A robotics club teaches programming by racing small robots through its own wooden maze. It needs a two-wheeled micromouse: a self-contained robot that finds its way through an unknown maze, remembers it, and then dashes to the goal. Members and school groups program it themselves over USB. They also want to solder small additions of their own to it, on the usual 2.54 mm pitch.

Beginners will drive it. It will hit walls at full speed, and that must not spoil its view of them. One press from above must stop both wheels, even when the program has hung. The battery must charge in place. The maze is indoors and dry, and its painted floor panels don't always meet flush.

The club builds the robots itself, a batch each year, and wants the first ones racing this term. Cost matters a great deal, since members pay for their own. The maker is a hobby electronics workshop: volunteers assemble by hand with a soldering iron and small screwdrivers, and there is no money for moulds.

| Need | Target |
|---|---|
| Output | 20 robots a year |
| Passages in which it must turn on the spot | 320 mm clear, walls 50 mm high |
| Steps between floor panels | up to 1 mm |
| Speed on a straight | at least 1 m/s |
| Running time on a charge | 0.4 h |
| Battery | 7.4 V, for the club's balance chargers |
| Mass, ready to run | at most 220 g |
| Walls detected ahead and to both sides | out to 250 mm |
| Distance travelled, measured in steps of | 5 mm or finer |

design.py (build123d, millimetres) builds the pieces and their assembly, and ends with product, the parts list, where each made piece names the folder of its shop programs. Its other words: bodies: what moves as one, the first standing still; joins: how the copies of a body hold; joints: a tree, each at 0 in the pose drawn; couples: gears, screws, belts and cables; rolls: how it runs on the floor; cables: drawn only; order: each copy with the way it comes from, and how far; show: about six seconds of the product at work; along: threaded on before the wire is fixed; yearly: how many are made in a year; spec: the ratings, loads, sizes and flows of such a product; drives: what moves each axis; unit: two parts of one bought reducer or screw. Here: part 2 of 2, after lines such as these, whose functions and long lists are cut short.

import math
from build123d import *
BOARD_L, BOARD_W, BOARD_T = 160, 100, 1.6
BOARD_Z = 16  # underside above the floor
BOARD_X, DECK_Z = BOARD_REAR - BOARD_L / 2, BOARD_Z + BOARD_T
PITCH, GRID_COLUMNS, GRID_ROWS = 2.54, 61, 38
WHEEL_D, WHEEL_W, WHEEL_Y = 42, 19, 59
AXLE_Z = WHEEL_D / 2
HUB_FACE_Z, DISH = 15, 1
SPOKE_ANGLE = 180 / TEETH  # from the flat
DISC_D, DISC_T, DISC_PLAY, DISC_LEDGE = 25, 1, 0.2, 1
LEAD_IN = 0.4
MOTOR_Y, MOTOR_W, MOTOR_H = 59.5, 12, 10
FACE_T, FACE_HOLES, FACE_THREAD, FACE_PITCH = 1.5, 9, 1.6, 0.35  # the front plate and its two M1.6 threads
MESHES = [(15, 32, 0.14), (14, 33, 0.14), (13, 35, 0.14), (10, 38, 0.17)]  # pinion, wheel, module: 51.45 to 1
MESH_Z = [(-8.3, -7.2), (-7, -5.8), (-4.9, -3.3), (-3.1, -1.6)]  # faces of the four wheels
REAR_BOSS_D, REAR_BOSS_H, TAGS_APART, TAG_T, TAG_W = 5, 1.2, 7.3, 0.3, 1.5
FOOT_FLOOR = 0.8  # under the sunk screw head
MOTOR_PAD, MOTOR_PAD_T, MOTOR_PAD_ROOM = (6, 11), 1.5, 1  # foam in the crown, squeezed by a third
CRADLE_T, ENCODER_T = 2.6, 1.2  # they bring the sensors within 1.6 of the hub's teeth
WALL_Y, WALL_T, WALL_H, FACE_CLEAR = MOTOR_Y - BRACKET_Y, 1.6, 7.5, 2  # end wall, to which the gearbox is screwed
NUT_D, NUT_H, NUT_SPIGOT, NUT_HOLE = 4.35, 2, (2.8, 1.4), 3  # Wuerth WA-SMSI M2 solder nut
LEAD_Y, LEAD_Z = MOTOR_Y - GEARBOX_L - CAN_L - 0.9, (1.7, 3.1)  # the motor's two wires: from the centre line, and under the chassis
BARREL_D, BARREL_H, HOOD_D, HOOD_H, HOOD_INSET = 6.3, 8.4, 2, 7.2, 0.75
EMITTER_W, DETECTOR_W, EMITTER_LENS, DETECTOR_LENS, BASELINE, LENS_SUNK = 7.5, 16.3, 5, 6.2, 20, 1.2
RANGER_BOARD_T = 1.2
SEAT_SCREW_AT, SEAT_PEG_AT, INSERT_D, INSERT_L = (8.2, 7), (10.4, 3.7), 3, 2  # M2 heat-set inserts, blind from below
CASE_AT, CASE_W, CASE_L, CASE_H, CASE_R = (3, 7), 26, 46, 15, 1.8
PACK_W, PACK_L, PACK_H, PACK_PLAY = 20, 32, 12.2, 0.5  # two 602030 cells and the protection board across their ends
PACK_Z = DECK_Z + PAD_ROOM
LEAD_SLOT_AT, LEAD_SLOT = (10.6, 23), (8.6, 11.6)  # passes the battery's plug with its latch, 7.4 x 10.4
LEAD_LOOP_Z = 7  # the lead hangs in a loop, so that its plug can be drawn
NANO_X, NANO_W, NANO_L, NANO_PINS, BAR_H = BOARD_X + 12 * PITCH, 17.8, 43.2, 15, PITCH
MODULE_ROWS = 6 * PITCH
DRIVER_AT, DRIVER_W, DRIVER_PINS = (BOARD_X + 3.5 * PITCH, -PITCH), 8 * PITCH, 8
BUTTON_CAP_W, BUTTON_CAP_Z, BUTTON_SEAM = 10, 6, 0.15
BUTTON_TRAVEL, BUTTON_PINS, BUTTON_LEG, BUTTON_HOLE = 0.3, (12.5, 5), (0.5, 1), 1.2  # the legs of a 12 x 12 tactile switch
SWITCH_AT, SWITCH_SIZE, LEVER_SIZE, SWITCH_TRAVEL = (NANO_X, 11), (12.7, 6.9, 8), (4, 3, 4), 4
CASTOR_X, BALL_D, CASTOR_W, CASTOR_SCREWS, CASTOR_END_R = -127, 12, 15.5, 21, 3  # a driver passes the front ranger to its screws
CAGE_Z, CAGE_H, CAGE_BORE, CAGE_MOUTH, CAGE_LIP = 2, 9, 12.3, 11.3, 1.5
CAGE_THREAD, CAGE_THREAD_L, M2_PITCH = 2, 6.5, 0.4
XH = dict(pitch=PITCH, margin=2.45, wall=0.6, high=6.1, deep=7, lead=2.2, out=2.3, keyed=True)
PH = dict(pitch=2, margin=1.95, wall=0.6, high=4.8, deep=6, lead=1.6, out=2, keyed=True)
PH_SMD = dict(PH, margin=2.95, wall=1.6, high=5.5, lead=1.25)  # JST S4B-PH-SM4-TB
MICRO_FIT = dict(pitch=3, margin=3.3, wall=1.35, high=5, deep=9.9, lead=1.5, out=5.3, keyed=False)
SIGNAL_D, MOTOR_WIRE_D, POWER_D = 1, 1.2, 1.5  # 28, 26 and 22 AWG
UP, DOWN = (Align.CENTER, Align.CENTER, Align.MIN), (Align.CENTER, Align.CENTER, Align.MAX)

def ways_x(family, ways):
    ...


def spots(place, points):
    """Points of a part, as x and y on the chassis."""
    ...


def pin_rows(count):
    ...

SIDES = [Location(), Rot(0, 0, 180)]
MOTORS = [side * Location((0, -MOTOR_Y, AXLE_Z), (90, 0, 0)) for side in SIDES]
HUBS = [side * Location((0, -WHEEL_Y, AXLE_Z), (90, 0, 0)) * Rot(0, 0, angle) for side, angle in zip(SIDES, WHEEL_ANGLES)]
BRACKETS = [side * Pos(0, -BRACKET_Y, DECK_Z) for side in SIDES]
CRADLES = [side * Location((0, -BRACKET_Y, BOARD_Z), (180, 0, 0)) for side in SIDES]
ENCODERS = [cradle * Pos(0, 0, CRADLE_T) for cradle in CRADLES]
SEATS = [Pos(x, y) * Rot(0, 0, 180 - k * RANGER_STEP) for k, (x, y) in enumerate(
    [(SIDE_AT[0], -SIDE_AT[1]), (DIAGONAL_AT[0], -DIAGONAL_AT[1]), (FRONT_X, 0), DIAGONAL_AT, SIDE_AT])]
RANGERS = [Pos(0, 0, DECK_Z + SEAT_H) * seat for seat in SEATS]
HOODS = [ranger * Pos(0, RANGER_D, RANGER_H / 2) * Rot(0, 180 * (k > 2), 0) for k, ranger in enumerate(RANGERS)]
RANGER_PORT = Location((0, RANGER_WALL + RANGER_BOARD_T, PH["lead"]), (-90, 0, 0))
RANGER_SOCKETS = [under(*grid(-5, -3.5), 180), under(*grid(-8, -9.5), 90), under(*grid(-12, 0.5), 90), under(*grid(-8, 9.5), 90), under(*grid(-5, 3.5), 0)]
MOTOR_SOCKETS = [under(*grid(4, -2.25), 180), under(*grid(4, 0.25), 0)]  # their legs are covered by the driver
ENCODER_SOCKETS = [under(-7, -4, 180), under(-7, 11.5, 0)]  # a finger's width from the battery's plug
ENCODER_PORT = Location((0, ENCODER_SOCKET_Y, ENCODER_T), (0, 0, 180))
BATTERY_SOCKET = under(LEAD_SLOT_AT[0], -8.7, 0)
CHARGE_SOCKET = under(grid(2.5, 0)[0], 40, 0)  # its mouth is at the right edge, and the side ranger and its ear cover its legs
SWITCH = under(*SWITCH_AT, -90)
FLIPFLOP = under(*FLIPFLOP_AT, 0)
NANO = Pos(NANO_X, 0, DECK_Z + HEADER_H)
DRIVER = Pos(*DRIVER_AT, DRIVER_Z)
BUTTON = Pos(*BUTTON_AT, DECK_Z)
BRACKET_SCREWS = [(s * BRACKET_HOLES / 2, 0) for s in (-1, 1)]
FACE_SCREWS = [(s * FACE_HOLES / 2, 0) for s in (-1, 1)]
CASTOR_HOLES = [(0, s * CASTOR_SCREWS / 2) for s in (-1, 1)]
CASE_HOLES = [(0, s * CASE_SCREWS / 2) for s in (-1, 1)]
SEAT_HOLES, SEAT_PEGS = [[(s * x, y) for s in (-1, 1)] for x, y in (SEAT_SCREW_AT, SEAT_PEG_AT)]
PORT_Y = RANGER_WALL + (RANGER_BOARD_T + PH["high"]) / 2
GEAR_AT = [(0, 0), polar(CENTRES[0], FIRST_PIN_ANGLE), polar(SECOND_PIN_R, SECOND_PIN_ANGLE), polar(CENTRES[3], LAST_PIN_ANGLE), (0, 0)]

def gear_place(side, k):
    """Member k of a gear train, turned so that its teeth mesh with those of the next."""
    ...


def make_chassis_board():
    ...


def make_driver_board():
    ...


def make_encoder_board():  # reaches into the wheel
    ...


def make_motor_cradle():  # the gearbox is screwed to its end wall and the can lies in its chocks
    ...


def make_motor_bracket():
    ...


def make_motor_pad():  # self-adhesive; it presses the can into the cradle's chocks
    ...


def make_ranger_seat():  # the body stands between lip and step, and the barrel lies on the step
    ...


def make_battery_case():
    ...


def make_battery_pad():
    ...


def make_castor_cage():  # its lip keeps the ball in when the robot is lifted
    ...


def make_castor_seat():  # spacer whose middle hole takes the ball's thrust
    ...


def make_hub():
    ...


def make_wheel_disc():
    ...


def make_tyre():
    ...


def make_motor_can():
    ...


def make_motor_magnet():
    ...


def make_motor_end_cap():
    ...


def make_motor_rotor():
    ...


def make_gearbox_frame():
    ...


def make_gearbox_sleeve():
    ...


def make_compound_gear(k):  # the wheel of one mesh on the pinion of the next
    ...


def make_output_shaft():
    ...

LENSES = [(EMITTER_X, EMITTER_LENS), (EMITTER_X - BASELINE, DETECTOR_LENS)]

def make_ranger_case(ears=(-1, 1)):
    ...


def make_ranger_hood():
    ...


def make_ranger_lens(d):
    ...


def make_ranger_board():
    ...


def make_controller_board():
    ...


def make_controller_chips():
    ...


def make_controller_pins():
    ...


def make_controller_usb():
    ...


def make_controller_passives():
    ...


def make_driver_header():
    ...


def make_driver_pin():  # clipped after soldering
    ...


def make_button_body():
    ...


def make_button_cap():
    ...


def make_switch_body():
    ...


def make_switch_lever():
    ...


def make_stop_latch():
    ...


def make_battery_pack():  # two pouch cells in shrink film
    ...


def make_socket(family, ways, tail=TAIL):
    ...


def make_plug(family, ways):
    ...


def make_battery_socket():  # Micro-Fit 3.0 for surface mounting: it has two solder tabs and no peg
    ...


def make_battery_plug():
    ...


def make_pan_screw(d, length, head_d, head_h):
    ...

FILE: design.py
def make_insert():
    with BuildPart() as insert:
        Cylinder(INSERT_D / 2, INSERT_L, align=DOWN)
        Hole(2 / 2)
    return insert.part


def make_solder_nut():
    with BuildPart() as nut:
        Cylinder(NUT_D / 2, NUT_H, align=UP)
        Cylinder(NUT_SPIGOT[0] / 2, NUT_SPIGOT[1], align=DOWN)
        Hole(2 / 2)
    return nut.part


def make_castor_ball():
    with BuildPart() as ball:
        Sphere(BALL_D / 2)
    return ball.part


if __name__ == "__main__":
    flip = Rot(180, 0, 0)
    spoked = [hub * Rot(0, 0, SPOKE_ANGLE) for hub in HUBS]
    ports = [place * RANGER_PORT for place in RANGERS]
    encoder_ports = ENCODER_SOCKETS + [place * ENCODER_PORT for place in ENCODERS]
    lens_places = [[hood * Location((x, BARREL_D + HOOD_D - LENS_SUNK + LEAD_IN, 0), (-90, 0, 0)) for hood in HOODS] for x, _ in LENSES]
    bracket_holes = [place * Pos(*p) for place in BRACKETS for p in BRACKET_SCREWS]
    seats = [Pos(0, 0, DECK_Z) * seat for seat in SEATS]
    seat_holes = [place * Pos(*p) for place in seats for p in SEAT_HOLES]

    def copies(piece, places):
        return [place * piece for place in places]

    def train(k):
        return [gear_place(side, k) for side in (0, 1)]

    assembly = Compound(children=[
        Pos(0, 0, BOARD_Z) * make_chassis_board(),  # Chassis board-1
        *copies(make_motor_bracket(), BRACKETS),  # Motor bracket
        *copies(make_motor_cradle(), CRADLES),  # Motor cradle
        *copies(make_motor_pad(), [place * Pos(0, 0, AXLE_Z - DECK_Z + MOTOR_H / 2 + MOTOR_PAD_ROOM - MOTOR_PAD_T) for place in BRACKETS]),  # Motor pad
        *copies(make_encoder_board(), ENCODERS),  # Encoder board
        *copies(make_pan_screw(2, 8, 4, 1.6), [p * Pos(0, 0, FOOT_FLOOR) for p in bracket_holes]),  # Bracket screw
        *copies(make_solder_nut(), [p * Pos(0, 0, -BOARD_T - CRADLE_T - ENCODER_T) * flip for p in bracket_holes]),  # Bracket nut
        *copies(make_pan_screw(FACE_THREAD, 3, 3.2, 1.3), [motor * Pos(*p, WALL_T) for motor in MOTORS for p in FACE_SCREWS]),  # Face screw
        *copies(make_motor_can(), MOTORS),  # Motor can
        *copies(make_motor_magnet(), [m * side for m in MOTORS for side in SIDES]),  # Motor magnet
        *copies(make_motor_end_cap(), MOTORS),  # Motor end cap
        *copies(make_gearbox_frame(), MOTORS),  # Gearbox frame
        *copies(make_gearbox_sleeve(), MOTORS),  # Gearbox sleeve
        *copies(make_motor_rotor(), train(0)),  # Motor rotor
        *copies(make_compound_gear(0), train(1)),  # First gear
        *copies(make_compound_gear(1), train(2)),  # Second gear
        *copies(make_compound_gear(2), train(3)),  # Third gear
        *copies(make_output_shaft(), train(4)),  # Output shaft
        *copies(make_hub(), HUBS),  # Hub
        *copies(make_wheel_disc(), [hub * Pos(0, 0, HUB_FACE_Z - DISC_T) for hub in spoked]),  # Wheel disc
        *copies(make_tyre(), spoked),  # Tyre
        Pos(CASTOR_X, 0, CAGE_Z) * make_castor_cage(),  # Castor cage-1
        Pos(CASTOR_X, 0, CAGE_Z + CAGE_H) * make_castor_seat(),  # Castor seat-1
        Pos(CASTOR_X, 0, BALL_D / 2) * make_castor_ball(),  # Castor ball-1
        *copies(make_pan_screw(2, 12, 4, 1.6), [Pos(CASTOR_X + x, y, DECK_Z) for x, y in CASTOR_HOLES]),  # Castor screw
        *copies(make_ranger_seat(), seats),  # Ranger seat
        *copies(make_insert(), [p * flip for p in seat_holes]),  # Seat insert
        *copies(make_pan_screw(2, 3, 4, 1.6), [p * Pos(0, 0, -BOARD_T) * flip for p in seat_holes]),  # Seat screw
        *copies(make_ranger_case(), RANGERS[::2]),  # Ranger case
        # The diagonal rangers' forward ears would cut through those of the front ranger, and are clipped off
        RANGERS[1] * make_ranger_case(ears=(-1,)),  # Left diagonal ranger case-1
        RANGERS[3] * make_ranger_case(ears=(1,)),  # Right diagonal ranger case-1
        *copies(make_ranger_hood(), HOODS),  # Ranger hood
        *copies(make_ranger_lens(EMITTER_LENS), lens_places[0]),  # Emitter lens
        *copies(make_ranger_lens(DETECTOR_LENS), lens_places[1]),  # Detector lens
        *copies(make_ranger_board(), RANGERS),  # Ranger board
        *copies(make_socket(PH, 3, tail=0), ports),  # Ranger port
        *copies(make_plug(PH, 3), ports),  # Ranger port plug
        *copies(make_socket(XH, 3), RANGER_SOCKETS),  # Ranger socket
        *copies(make_plug(XH, 3), RANGER_SOCKETS),  # Ranger plug
        *copies(make_socket(XH, 2), MOTOR_SOCKETS),  # Motor socket
        *copies(make_plug(XH, 2), MOTOR_SOCKETS),  # Motor plug
        *copies(make_socket(PH_SMD, 4, tail=0), encoder_ports),  # Encoder socket
        *copies(make_plug(PH_SMD, 4), encoder_ports),  # Encoder plug
        BATTERY_SOCKET * make_battery_socket(),  # Battery socket-1
        BATTERY_SOCKET * make_battery_plug(),  # Battery plug-1
        CHARGE_SOCKET * make_socket(XH, 3),  # Charge socket-1
        Pos(*CASE_AT, DECK_Z) * make_battery_case(),  # Battery case-1
        Pos(*CASE_AT, DECK_Z) * make_battery_pad(),  # Battery pad-1
        Pos(*CASE_AT, PACK_Z) * make_battery_pack(),  # Battery pack-1
        *copies(make_pan_screw(2.2, 6.5, 4.2, 1.8), [Pos(*p, BOARD_Z) * flip for p in spots(Pos(*CASE_AT), CASE_HOLES)]),  # Case screw
        NANO * make_controller_board(),  # Controller board-1
        NANO * make_controller_chips(),  # Controller chips-1
        NANO * make_controller_pins(),  # Controller pins-1
        NANO * make_controller_usb(),  # Controller USB socket-1
        NANO * make_controller_passives(),  # Controller passives-1
        DRIVER * make_driver_board(),  # Driver board-1
        *copies(make_driver_header(), [DRIVER * Pos(s * MODULE_ROWS / 2, 0, -BAR_H) for s in (-1, 1)]),  # Driver header
        *copies(make_driver_pin(), [DRIVER * Pos(*p, -BAR_H / 2) for p in pin_rows(DRIVER_PINS)]),  # Driver pin
        BUTTON * make_button_body(),  # Button body-1
        BUTTON * make_button_cap(),  # Button cap-1
        SWITCH * make_switch_body(),  # Power switch body-1
        SWITCH * make_switch_lever(),  # Power switch lever-1
        FLIPFLOP * make_stop_latch(),  # Stop latch-1
    ])


def every(name, count):
    return [f"{name}-{k + 1}" for k in range(count)]


def xyz(place, *point):
    return list((place * Pos(*point)).position)


def way(place, *direction):
    return [b - a for a, b in zip(xyz(place, 0, 0, 0), xyz(place, *direction))]


def plug_back(place, family, x, sense):
    """Where a wire leaves (sense 1) or enters (-1) a plug."""
    return ["chassis", xyz(place, x, family["lead"] + family["deep"] + family["out"], family["high"] / 2), way(place, 0, sense, 0)]


def wire(d, colour, *through):
    return {"d": d, "finish": f"{colour} pvc", "through": list(through)}


def ranger_lead(ranger, socket):
    """Red takes 5 V from the chassis socket's way 1 to the ranger's way 3; yellow brings the signal from the ranger's way 1, on its emitter's side."""
    bend = 4.5 * SIGNAL_D
    low = -PH["deep"] - PH["out"] - bend
    return [wire(SIGNAL_D, colour, plug_back(ranger * RANGER_PORT, PH, x, 1), ["chassis", xyz(ranger, x, PORT_Y + RANGER_BOARD_T / 2 - bend, low), way(ranger, 0, -1, 0)], plug_back(socket, XH, -far, -1))
            for colour, x, far in zip(("red", "black", "yellow"), ways_x(PH, 3), ways_x(XH, 3))]


def motor_lead(s, socket):
    y, bend, ahead = s * LEAD_Y, 3.3 * MOTOR_WIRE_D, [-1, 0, 0]
    wires = []
    for colour, tag, z, pin in (("red", -1, BOARD_Z - LEAD_Z[0], s), ("black", 1, BOARD_Z - LEAD_Z[1], -s)):
        x = tag * TAGS_APART / 2
        wires.append(wire(MOTOR_WIRE_D, colour, ["chassis", [x, y, AXLE_Z - TAG_W / 2], [0, 0, -1]], ["chassis", [x, y, z + bend], [0, 0, -1]], ["chassis", [x - bend, y, z], ahead],
                          ["chassis", [NANO_X, y, z], ahead], plug_back(socket, XH, pin * PITCH / 2, -1)))
    return wires


def encoder_lead(encoder, socket):
    return [wire(SIGNAL_D, colour, plug_back(encoder * ENCODER_PORT, PH_SMD, x, 1), plug_back(socket, PH_SMD, -x, -1)) for colour, x in zip(("red", "white", "blue", "black"), ways_x(PH_SMD, 4))]


def battery_lead():
    bend, end = 3.2 * POWER_D, CASE_AT[1] + PACK_L / 2
    high, wires = PACK_Z + PACK_H * 0.75, []
    for colour, pin in zip(("black", "blue", "red"), ways_x(MICRO_FIT, 3)):
        x = LEAD_SLOT_AT[0] - pin
        wires.append(wire(POWER_D, colour, ["chassis", [x, end, high], [0, 1, 0]], ["chassis", [x, end + bend, high - bend], [0, 0, -1]],
                          ["chassis", [x, end + bend, LEAD_LOOP_Z + bend], [0, 0, -1]], ["chassis", [x, end, LEAD_LOOP_Z], [0, -1, 0]], plug_back(BATTERY_SOCKET, MICRO_FIT, pin, -1)))
    return wires


GEARMOTOR = "micro metal gear motor N20, 6 V 1.6 A, 625 rpm, spur gearbox 51.45:1"
WHEEL = "wheel 42 x 19 with rubber tyre, push-on for a 3 mm D shaft, 12 encoder teeth"
HEADER = "header strip of 8 pins at 2.54, straight, 3 A a pin, clipped after soldering"
RANGER = "infrared distance sensor Sharp GP2Y0A41SK0F, 5 V 12 mA, 4 to 30 cm"
CONTROLLER = "controller module Arduino Nano, 5 V, with headers"
PUSH_BUTTON = "tactile switch 12 x 12 with square cap, through-hole, 2.6 N"
SLIDE_SWITCH = "slide switch SPDT, 12.7 x 6.9, 4 mm travel, lever 4, 6 A at 28 V DC"
TRAIN = ["Motor rotor", "First gear", "Second gear", "Third gear", "Output shaft"]
HANDS = ["left", "right"]
RANGER_CASES = ["Ranger case-1", "Left diagonal ranger case-1", "Ranger case-2", "Right diagonal ranger case-1", "Ranger case-3"]
PLUGGED = [("Ranger port plug", "Ranger port", [place * RANGER_PORT for place in RANGERS]), ("Ranger plug", "Ranger socket", RANGER_SOCKETS), ("Motor plug", "Motor socket", MOTOR_SOCKETS),
           ("Encoder plug", "Encoder socket", ENCODER_SOCKETS + [place * ENCODER_PORT for place in ENCODERS]), ("Battery plug", "Battery socket", [BATTERY_SOCKET])]
CHASSIS_SOCKETS = every("Ranger socket", 5) + every("Motor socket", 2) + every("Encoder socket", 2) + ["Battery socket-1", "Charge socket-1"]
ABOVE, BELOW = [0, 0, 1], [0, 0, -1]


def member(hand, k):
    """The body and joint of member k of a gear train."""
    return f"{hand} {TRAIN[k].lower() if k < 4 else 'wheel'}"


def bought(name, material, finish, grams):
    return {"bought": name, "material": material, "finish": finish, "grams": grams}


def put(names, come_from, travel):
    return {"put": names, "from": come_from, "travel": travel}


def drive_steps(n):
    """Motor, encoder and wheel are built on the cradle at the bench. Its pegs then locate it under the chassis, and the bracket above."""
    motor = [f"{name}-{n}" for name in ("Motor can", "Motor end cap", "Gearbox frame", "Gearbox sleeve", *TRAIN)] + every("Motor magnet", 4)[2 * n - 2:2 * n]
    pair, out = slice(2 * n - 2, 2 * n), way(HUBS[n - 1], 0, 0, 1)
    return [{"group": f"encoder {n}", "steps": [{"put": [f"Encoder board-{n}"]}, put([f"Encoder socket-{n + 2}"] + every("Bracket nut", 4)[pair], BELOW, 10)]},
            {"group": f"drive {n}", "steps": [{"put": [f"Motor cradle-{n}"]}, put(motor, ABOVE, 20), put(every("Face screw", 4)[pair], out, 15), put([f"@encoder {n}"], BELOW, 10),
                                              put([f"{name}-{n}" for name in ("Hub", "Wheel disc", "Tyre")], out, 25)]},
            {"group": f"saddle {n}", "steps": [{"put": [f"Motor bracket-{n}"]}, put([f"Motor pad-{n}"], BELOW, 15)]},
            put([f"@drive {n}"], BELOW, 30), put([f"@saddle {n}"], ABOVE, 25), put(every("Bracket screw", 4)[pair], ABOVE, 25)]


def ranger_steps(n):
    """A ranger is bonded in its seat at the bench; the seat's pegs then aim it on the chassis."""
    ranger = [RANGER_CASES[n - 1]] + [f"{name}-{n}" for name in ("Ranger hood", "Emitter lens", "Detector lens", "Ranger board", "Ranger port")]
    pair = slice(2 * n - 2, 2 * n)
    return [{"group": f"ranger {n}", "steps": [{"put": [f"Ranger seat-{n}"]}, put(every("Seat insert", 10)[pair], BELOW, 8), put(ranger, ABOVE, 20)]},
            put([f"@ranger {n}"], ABOVE, 30), put(every("Seat screw", 10)[pair], BELOW, 20)]


product = {
    "name": "Micromouse maze-solving robot",
    "yearly": 20,
    "pieces": {
        "Chassis board": {"folder": "chassis_board", "material": "FR4", "finish": "#4a4336 plastic"},
        "Driver board": {"folder": "driver_board", "material": "FR4", "finish": "#e07a35 plastic"},
        "Encoder board": {"folder": "encoder_board", "material": "FR4", "finish": "black plastic"},
        "Motor bracket": {"folder": "motor_bracket", "material": "PA12", "finish": "#e8e5da plastic"},
        "Motor cradle": {"folder": "motor_cradle", "material": "PA12", "finish": "black plastic"},
        "Motor pad": {"folder": "motor_pad", "material": "foam", "finish": "black foam"},
        "Ranger seat": {"folder": "ranger_seat", "material": "PA12", "finish": "black plastic"},
        "Battery case": {"folder": "battery_case", "material": "PA12", "finish": "#78746a plastic"},
        "Battery pad": {"folder": "battery_pad", "material": "foam", "finish": "black foam"},
        "Castor cage": {"folder": "castor_cage", "material": "acetal (POM)", "finish": "black plastic",
                        "threads": [{"male": False, "d": CAGE_THREAD, "pitch": M2_PITCH, "from": [x, y, CAGE_H], "to": [x, y, CAGE_H - CAGE_THREAD_L]} for x, y in CASTOR_HOLES]},
        "Castor seat": {"folder": "castor_seat", "material": "PA12", "finish": "black plastic"},
        "Castor ball": {"bought": "BALL 12"},
        "Hub": bought(WHEEL, "ABS", "#82817b plastic", 4.3),
        "Wheel disc": bought(WHEEL, "ABS", "#eeebe0 plastic", 0.5),
        "Tyre": bought(WHEEL, "rubber NR", "black rubber", 10.5),
        "Motor can": bought(GEARMOTOR, "steel", "zinc steel", 1.9),
        "Motor magnet": bought(GEARMOTOR, "ferrite", "dark grey paint", 0.55),
        "Motor end cap": bought(GEARMOTOR, "PA6", "black plastic", 0.3),
        "Motor rotor": bought(GEARMOTOR, "steel and copper", "copper", 1.9),
        "Gearbox frame": {**bought(GEARMOTOR, "brass", "brass", 2),
                          "threads": [{"male": False, "d": FACE_THREAD, "pitch": FACE_PITCH, "from": [x, y, 0], "to": [x, y, -FACE_T]} for x, y in FACE_SCREWS]},
        "Gearbox sleeve": bought(GEARMOTOR, "copper", "copper", 0.5),
        "First gear": bought(GEARMOTOR, "brass", "brass", 0.15),
        "Second gear": bought(GEARMOTOR, "steel", "steel", 0.2),
        "Third gear": bought(GEARMOTOR, "steel", "steel", 0.3),
        "Output shaft": bought(GEARMOTOR, "steel", "steel", 1.2),
        "Ranger case": bought(RANGER, "ABS", "#2b2a27 plastic", 1.6),
        "Left diagonal ranger case": bought(RANGER, "ABS", "#2b2a27 plastic", 1.5),
        "Right diagonal ranger case": bought(RANGER, "ABS", "#2b2a27 plastic", 1.5),
        "Ranger hood": bought(RANGER, "ABS", "#2b2a27 plastic", 1),
        "Emitter lens": bought(RANGER, "acrylic", "#4a4946 plastic", 0.04),
        "Detector lens": bought(RANGER, "acrylic", "#4a4946 plastic", 0.06),
        "Ranger board": bought(RANGER, "paper phenolic", "#b5a822 plastic", 0.7),
        "Ranger port": bought(RANGER, "PA6", "white plastic", 0.2),
        "Controller board": bought(CONTROLLER, "FR4", "#1b8ca8 plastic", 2.6),
        "Controller chips": bought(CONTROLLER, "epoxy", "black plastic", 1.4),
        "Controller pins": bought(CONTROLLER, "brass", "tin", 1.6),
        "Controller USB socket": bought(CONTROLLER, "steel", "nickel", 0.9),
        "Controller passives": bought(CONTROLLER, "ceramic", "#e2cf8e plastic", 0.04),
        "Driver header": bought(HEADER, "PA6", "black plastic", 0.16),
        "Driver pin": bought(HEADER, "brass", "tin", 0.025),
        "Button body": bought(PUSH_BUTTON, "PA6", "#dcdad2 plastic", 0.9),
        "Button cap": bought(PUSH_BUTTON, "acetal", "#dc1e1b plastic", 0.4),
        "Power switch body": bought(SLIDE_SWITCH, "zinc steel", "zinc steel", 1.5),
        "Power switch lever": bought(SLIDE_SWITCH, "acetal", "black plastic", 0.3),
        "Stop latch": bought("flip-flop 74HC74, SO-14, surface mount", "epoxy", "black plastic", 0.13),
        "Battery pack": bought("lithium polymer battery pack 2S, 7.4 V, 200 mAh, 25C, with a protection board that reads its thermistor, and a centre tap", "foil pouch, lithium polymer", "blue plastic", 15),
        "Ranger port plug": bought("connector plug JST PHR-3, 2 A", "PA6", "white plastic", 0.15),
        "Ranger socket": bought("connector socket XH 2.54, 3 way, side entry, 3 A", "PA6", "white plastic", 0.35),
        "Ranger plug": bought("connector plug XH 2.54, 3 way, 3 A", "PA6", "white plastic", 0.3),
        "Motor socket": bought("connector socket XH 2.54, 2 way, side entry, 3 A", "PA6", "white plastic", 0.25),
        "Motor plug": bought("connector plug XH 2.54, 2 way, 3 A", "PA6", "white plastic", 0.2),
        "Encoder socket": bought("connector socket JST S4B-PH-SM4-TB, 2 A", "PA6", "#e9e2cc plastic", 0.35),
        "Encoder plug": bought("connector plug JST PHR-4, 2 A", "PA6", "white plastic", 0.2),
        "Battery socket": bought("connector socket Micro-Fit 3.0, 3 way, side entry, surface mount with solder tabs, 5 A", "PA6", "black plastic", 0.8),
        "Battery plug": bought("connector plug Micro-Fit 3.0, 3 way, latching, 5 A", "PA6", "black plastic", 0.8),
        "Charge socket": bought("connector socket XH 2.54, 3 way, side entry, 3 A", "PA6", "white plastic", 0.35),
        # Every screw that runs in metal is set in low-strength threadlocker, which is no join here
        "Face screw": {"bought": "ISO7045 M1.6x3"},
        "Bracket screw": {"bought": "ISO7045 M2x8"},
        "Bracket nut": {**bought("solder nut M2 x 2, surface mount, Wuerth WA-SMSI 9774020243", "tinned steel", "tin", 0.2),
                        "threads": [{"male": False, "d": 2, "pitch": M2_PITCH, "from": [0, 0, -NUT_SPIGOT[1]], "to": [0, 0, NUT_H]}]},
        "Seat screw": {"bought": "ISO7045 M2x3"},
        "Seat insert": {"bought": "INSERT M2x2"},
        "Castor screw": {"bought": "ISO7045 M2x12", "finish": "blackened steel"},
        "Case screw": {"bought": "TAPPING 2.2x6.5"},
    },
    "bodies": {
        "chassis": ["Chassis board-1"],
        **{member(hand, 4): [f"{name}-{n}" for name in ("Output shaft", "Hub", "Wheel disc", "Tyre")] for n, hand in enumerate(HANDS, 1)},
        **{member(hand, k): [f"{TRAIN[k]}-{n}"] for n, hand in enumerate(HANDS, 1) for k in range(4)},
        "castor ball": ["Castor ball-1"],
        "button": ["Button cap-1"],
        "power switch": ["Power switch lever-1"],
    },
    "joins": [
        *[[f"Hub-{n}", f"Output shaft-{n}", "press"] for n in (1, 2)],
        *[[part, f"Encoder board-{n}", "solder"] for n in (1, 2) for part in (f"Encoder socket-{n + 2}", f"Bracket nut-{2 * n - 1}", f"Bracket nut-{2 * n}")],
        # Transfer tape keeps the encoder board in its nest, and the pad in its bracket, until the screws are in
        *[join for n in (1, 2) for join in ([f"Encoder board-{n}", f"Motor cradle-{n}", "glue"], [f"Motor pad-{n}", f"Motor bracket-{n}", "glue"])],
        *[[insert, f"Ranger seat-{k // 2 + 1}", "press"] for k, insert in enumerate(every("Seat insert", 10))],
        # Two-part acrylic adhesive under body and barrel and on the step, 200 mm2 a ranger
        *[[part, f"Ranger seat-{n}", "glue"] for n, case in enumerate(RANGER_CASES, 1) for part in (case, f"Ranger hood-{n}")],
        *[[part, "Chassis board-1", "solder"] for part in CHASSIS_SOCKETS + ["Controller pins-1", "Button body-1", "Power switch body-1", "Stop latch-1"]],
        *[[pin, board, "solder"] for pin in every("Driver pin", 2 * DRIVER_PINS) for board in ("Chassis board-1", "Driver board-1")],
        # A plug is held by its sprung contacts, the battery's by its latch, and comes off by hand
        *[[f"{plug}-{k + 1}", f"{socket}-{k + 1}", "snap" if plug == "Battery plug" else "press"] for plug, socket, places in PLUGGED for k in range(len(places))],
    ],
    "joints": [
        *[{"name": member(hand, k), "type": "hinge", "on": "chassis", "moves": member(hand, k), "at": xyz(motor, *GEAR_AT[k], sum(MESH_Z[max(k - 1, 0)]) / 2), "axis": [0, -1, 0]}
          for hand, motor in zip(HANDS, MOTORS) for k in range(4, -1, -1)],
        # The ball rolls every way in its cage; the hinge is its turn in a straight run
        {"name": "castor ball", "type": "hinge", "on": "chassis", "moves": "castor ball", "at": [CASTOR_X, 0, BALL_D / 2], "axis": [0, -1, 0]},
        {"name": "button", "type": "slide", "on": "chassis", "moves": "button", "at": xyz(BUTTON, 0, 0, BUTTON_CAP_Z), "axis": BELOW, "range": [0, BUTTON_TRAVEL]},
        {"name": "power switch", "type": "slide", "on": "chassis", "moves": "power switch", "at": xyz(SWITCH, 0, 0, SWITCH_SIZE[2]), "axis": way(SWITCH, 1, 0, 0), "range": [0, SWITCH_TRAVEL]},
    ],
    "couples": [{"follows": member(hand, k), "drive": member(hand, k + 1), "ratio": -MESHES[k][1] / MESHES[k][0], "between": [f"{TRAIN[k]}-{n}", f"{TRAIN[k + 1]}-{n}"], "unit": True}
                for n, hand in enumerate(HANDS, 1) for k in range(3, -1, -1)],
    "drives": [{"joint": member(hand, 4), "by": [f"Motor can-{n}", f"Motor rotor-{n}"], "rated": 0.026, "peak": 0.106, "speed": 3750} for n, hand in enumerate(HANDS, 1)],
    "rolls": {"along": [-1, 0, 0], "wheels": [["left wheel", "Tyre-1"], ["right wheel", "Tyre-2"], ["castor ball", "Castor ball-1"]]},
    # Battery rail: 2S pack, 7.4 V and 5 A at most; battery lead (plus, centre tap and minus, 22 AWG, 5 A plug), the 4 A fuse F1 and the 6 A power switch in the plus line.
    #   It feeds the divider on input A5, the controller's VIN, the 5 V regulator and the DRV8411, whose pulse width holds the motors to 6 V.
    #   The Schottky diode D2 in the line to VIN keeps the controller's USB supply off this rail.
    #   So it gives 0.4 A running, and 3.5 A in the moment that both motors start; the tyres slip at 0.3 A a motor.
    # Charging: a 2S balance charger, set to 0.2 A, plugs into the XH socket at the right edge. It reaches both cells through the 0.35 A resettable fuses F4 and F5,
    #   ahead of the power switch, so the pack stays in its case and its plug in its socket.
    # 5 V rail: AMS1117 on a copper pour of the chassis board, 0.15 A (0.18 at most), for five rangers, two encoders, and the button's pull-up and flip-flop.
    # Left motor: driver channel B, from outputs D5 and D6; right motor: channel A, from D9 and D10; each by its motor lead (26 AWG, 3 A plug). They brake by shorting.
    #   A channel bears 4 A at peak. Its 0.12 ohm shunt chops at 1.67 A, just over the 1.6 A of stall, at any battery voltage and in a reversal too.
    #   A held wheel trips that motor's resettable fuse (F2, F3: holds 0.5 A, trips at 1 A) in about a second. The driver shuts off on a short or on heat, and tells input D3.
    # Rangers, left to right: inputs A7, A3, A2, A0 and A1, each by a three-wire lead (5 V, ground, signal). They read from 40 mm, which suits passages about 300 wide.
    #   The lead lies flat: ways 1, 2 and 3 of the chassis socket go to ways 3 (Vcc), 2 (ground) and 1 (Vo) of the ranger.
    # Encoders: D2 and D4 left, D11 and D12 right, each by a four-wire lead (5 V, A, B, ground); 48 counts a turn, with a trimmer for each sensor.
    # Button: on the board, with a 10 k pull-up of its own; input D7 reads 5 V up and 0 V down, whatever the driver does. It also
    #   clears a 74HC74 flip-flop on the 5 V rail, whose output is the driver's sleep line, so both motors go off and stay off when the button comes up.
    #   Data and preset are tied to 5 V. The clock comes from output A4 through 4.7 k, with 47 k to ground: only a rising edge there, with the button up, wakes the driver.
    #   At switch-on the flip-flop may come up either way; the driver's own pull-downs then keep the motors off. The power switch cuts everything;
    #   a USB cable then runs the controller alone.
    "cables": [
        *[w for ranger, socket in zip(RANGERS, RANGER_SOCKETS) for w in ranger_lead(ranger, socket)],
        *[w for s, socket in zip((-1, 1), MOTOR_SOCKETS) for w in motor_lead(s, socket)],
        *[w for encoder, socket in zip(ENCODERS, ENCODER_SOCKETS) for w in encoder_lead(encoder, socket)],
        *battery_lead(),
    ],

    "order": [
        {"put": ["Chassis board-1"]},
        put(["Stop latch-1"], BELOW, 15),
        put(CHASSIS_SOCKETS, BELOW, 15),
        put(["Power switch body-1", "Power switch lever-1"], BELOW, 15),
        *[put([f"Driver header-{n}"] + every("Driver pin", n * DRIVER_PINS)[-DRIVER_PINS:], ABOVE, 15) for n in (1, 2)],
        put(["Driver board-1"], ABOVE, 15),
        put([f"Controller {name}-1" for name in ("board", "chips", "pins", "USB socket", "passives")], ABOVE, 20),
        put(["Button body-1", "Button cap-1"], ABOVE, 20),
        {"group": "castor", "steps": [{"put": ["Castor cage-1"]}, put(["Castor ball-1"], ABOVE, 20), put(["Castor seat-1"], ABOVE, 15)]},
        put(["@castor"], BELOW, 20),
        put(every("Castor screw", 2), ABOVE, 20),
        *[step for n in range(1, 6) for step in ranger_steps(n)],
        put(["Battery pad-1"], ABOVE, 20),
        put(["Battery pack-1"], ABOVE, 20),
        put(["Battery case-1"], ABOVE, 25),
        put(every("Case screw", 2), BELOW, 20),
        *drive_steps(1),
        *drive_steps(2),
        *[put([f"{plug}-{k + 1}"], way(place, 0, 1, 0), 10 if plug == "Battery plug" else 8) for plug, _, places in PLUGGED for k, place in enumerate(places)],
    ],
    "show": [
        {"move": {"power switch": SWITCH_TRAVEL}, "seconds": 0.3},
        {"move": {"button": BUTTON_TRAVEL}, "seconds": 0.3},
        {"move": {"button": 0}, "seconds": 0.3},
        {"move": {"roll": 180}, "seconds": 1.8},
        {"move": {"roll": 300}, "seconds": 1.4},
        {"move": {"roll": 0}, "seconds": 2},
        {"move": {"power switch": 0}, "seconds": 0.3},
    ],
    "spec": {"size": [BOARD_L, 2 * (WHEEL_Y + WHEEL_W), WHEEL_D], "grams": 195, "volts": 7.4, "run_hours": 0.4},
}
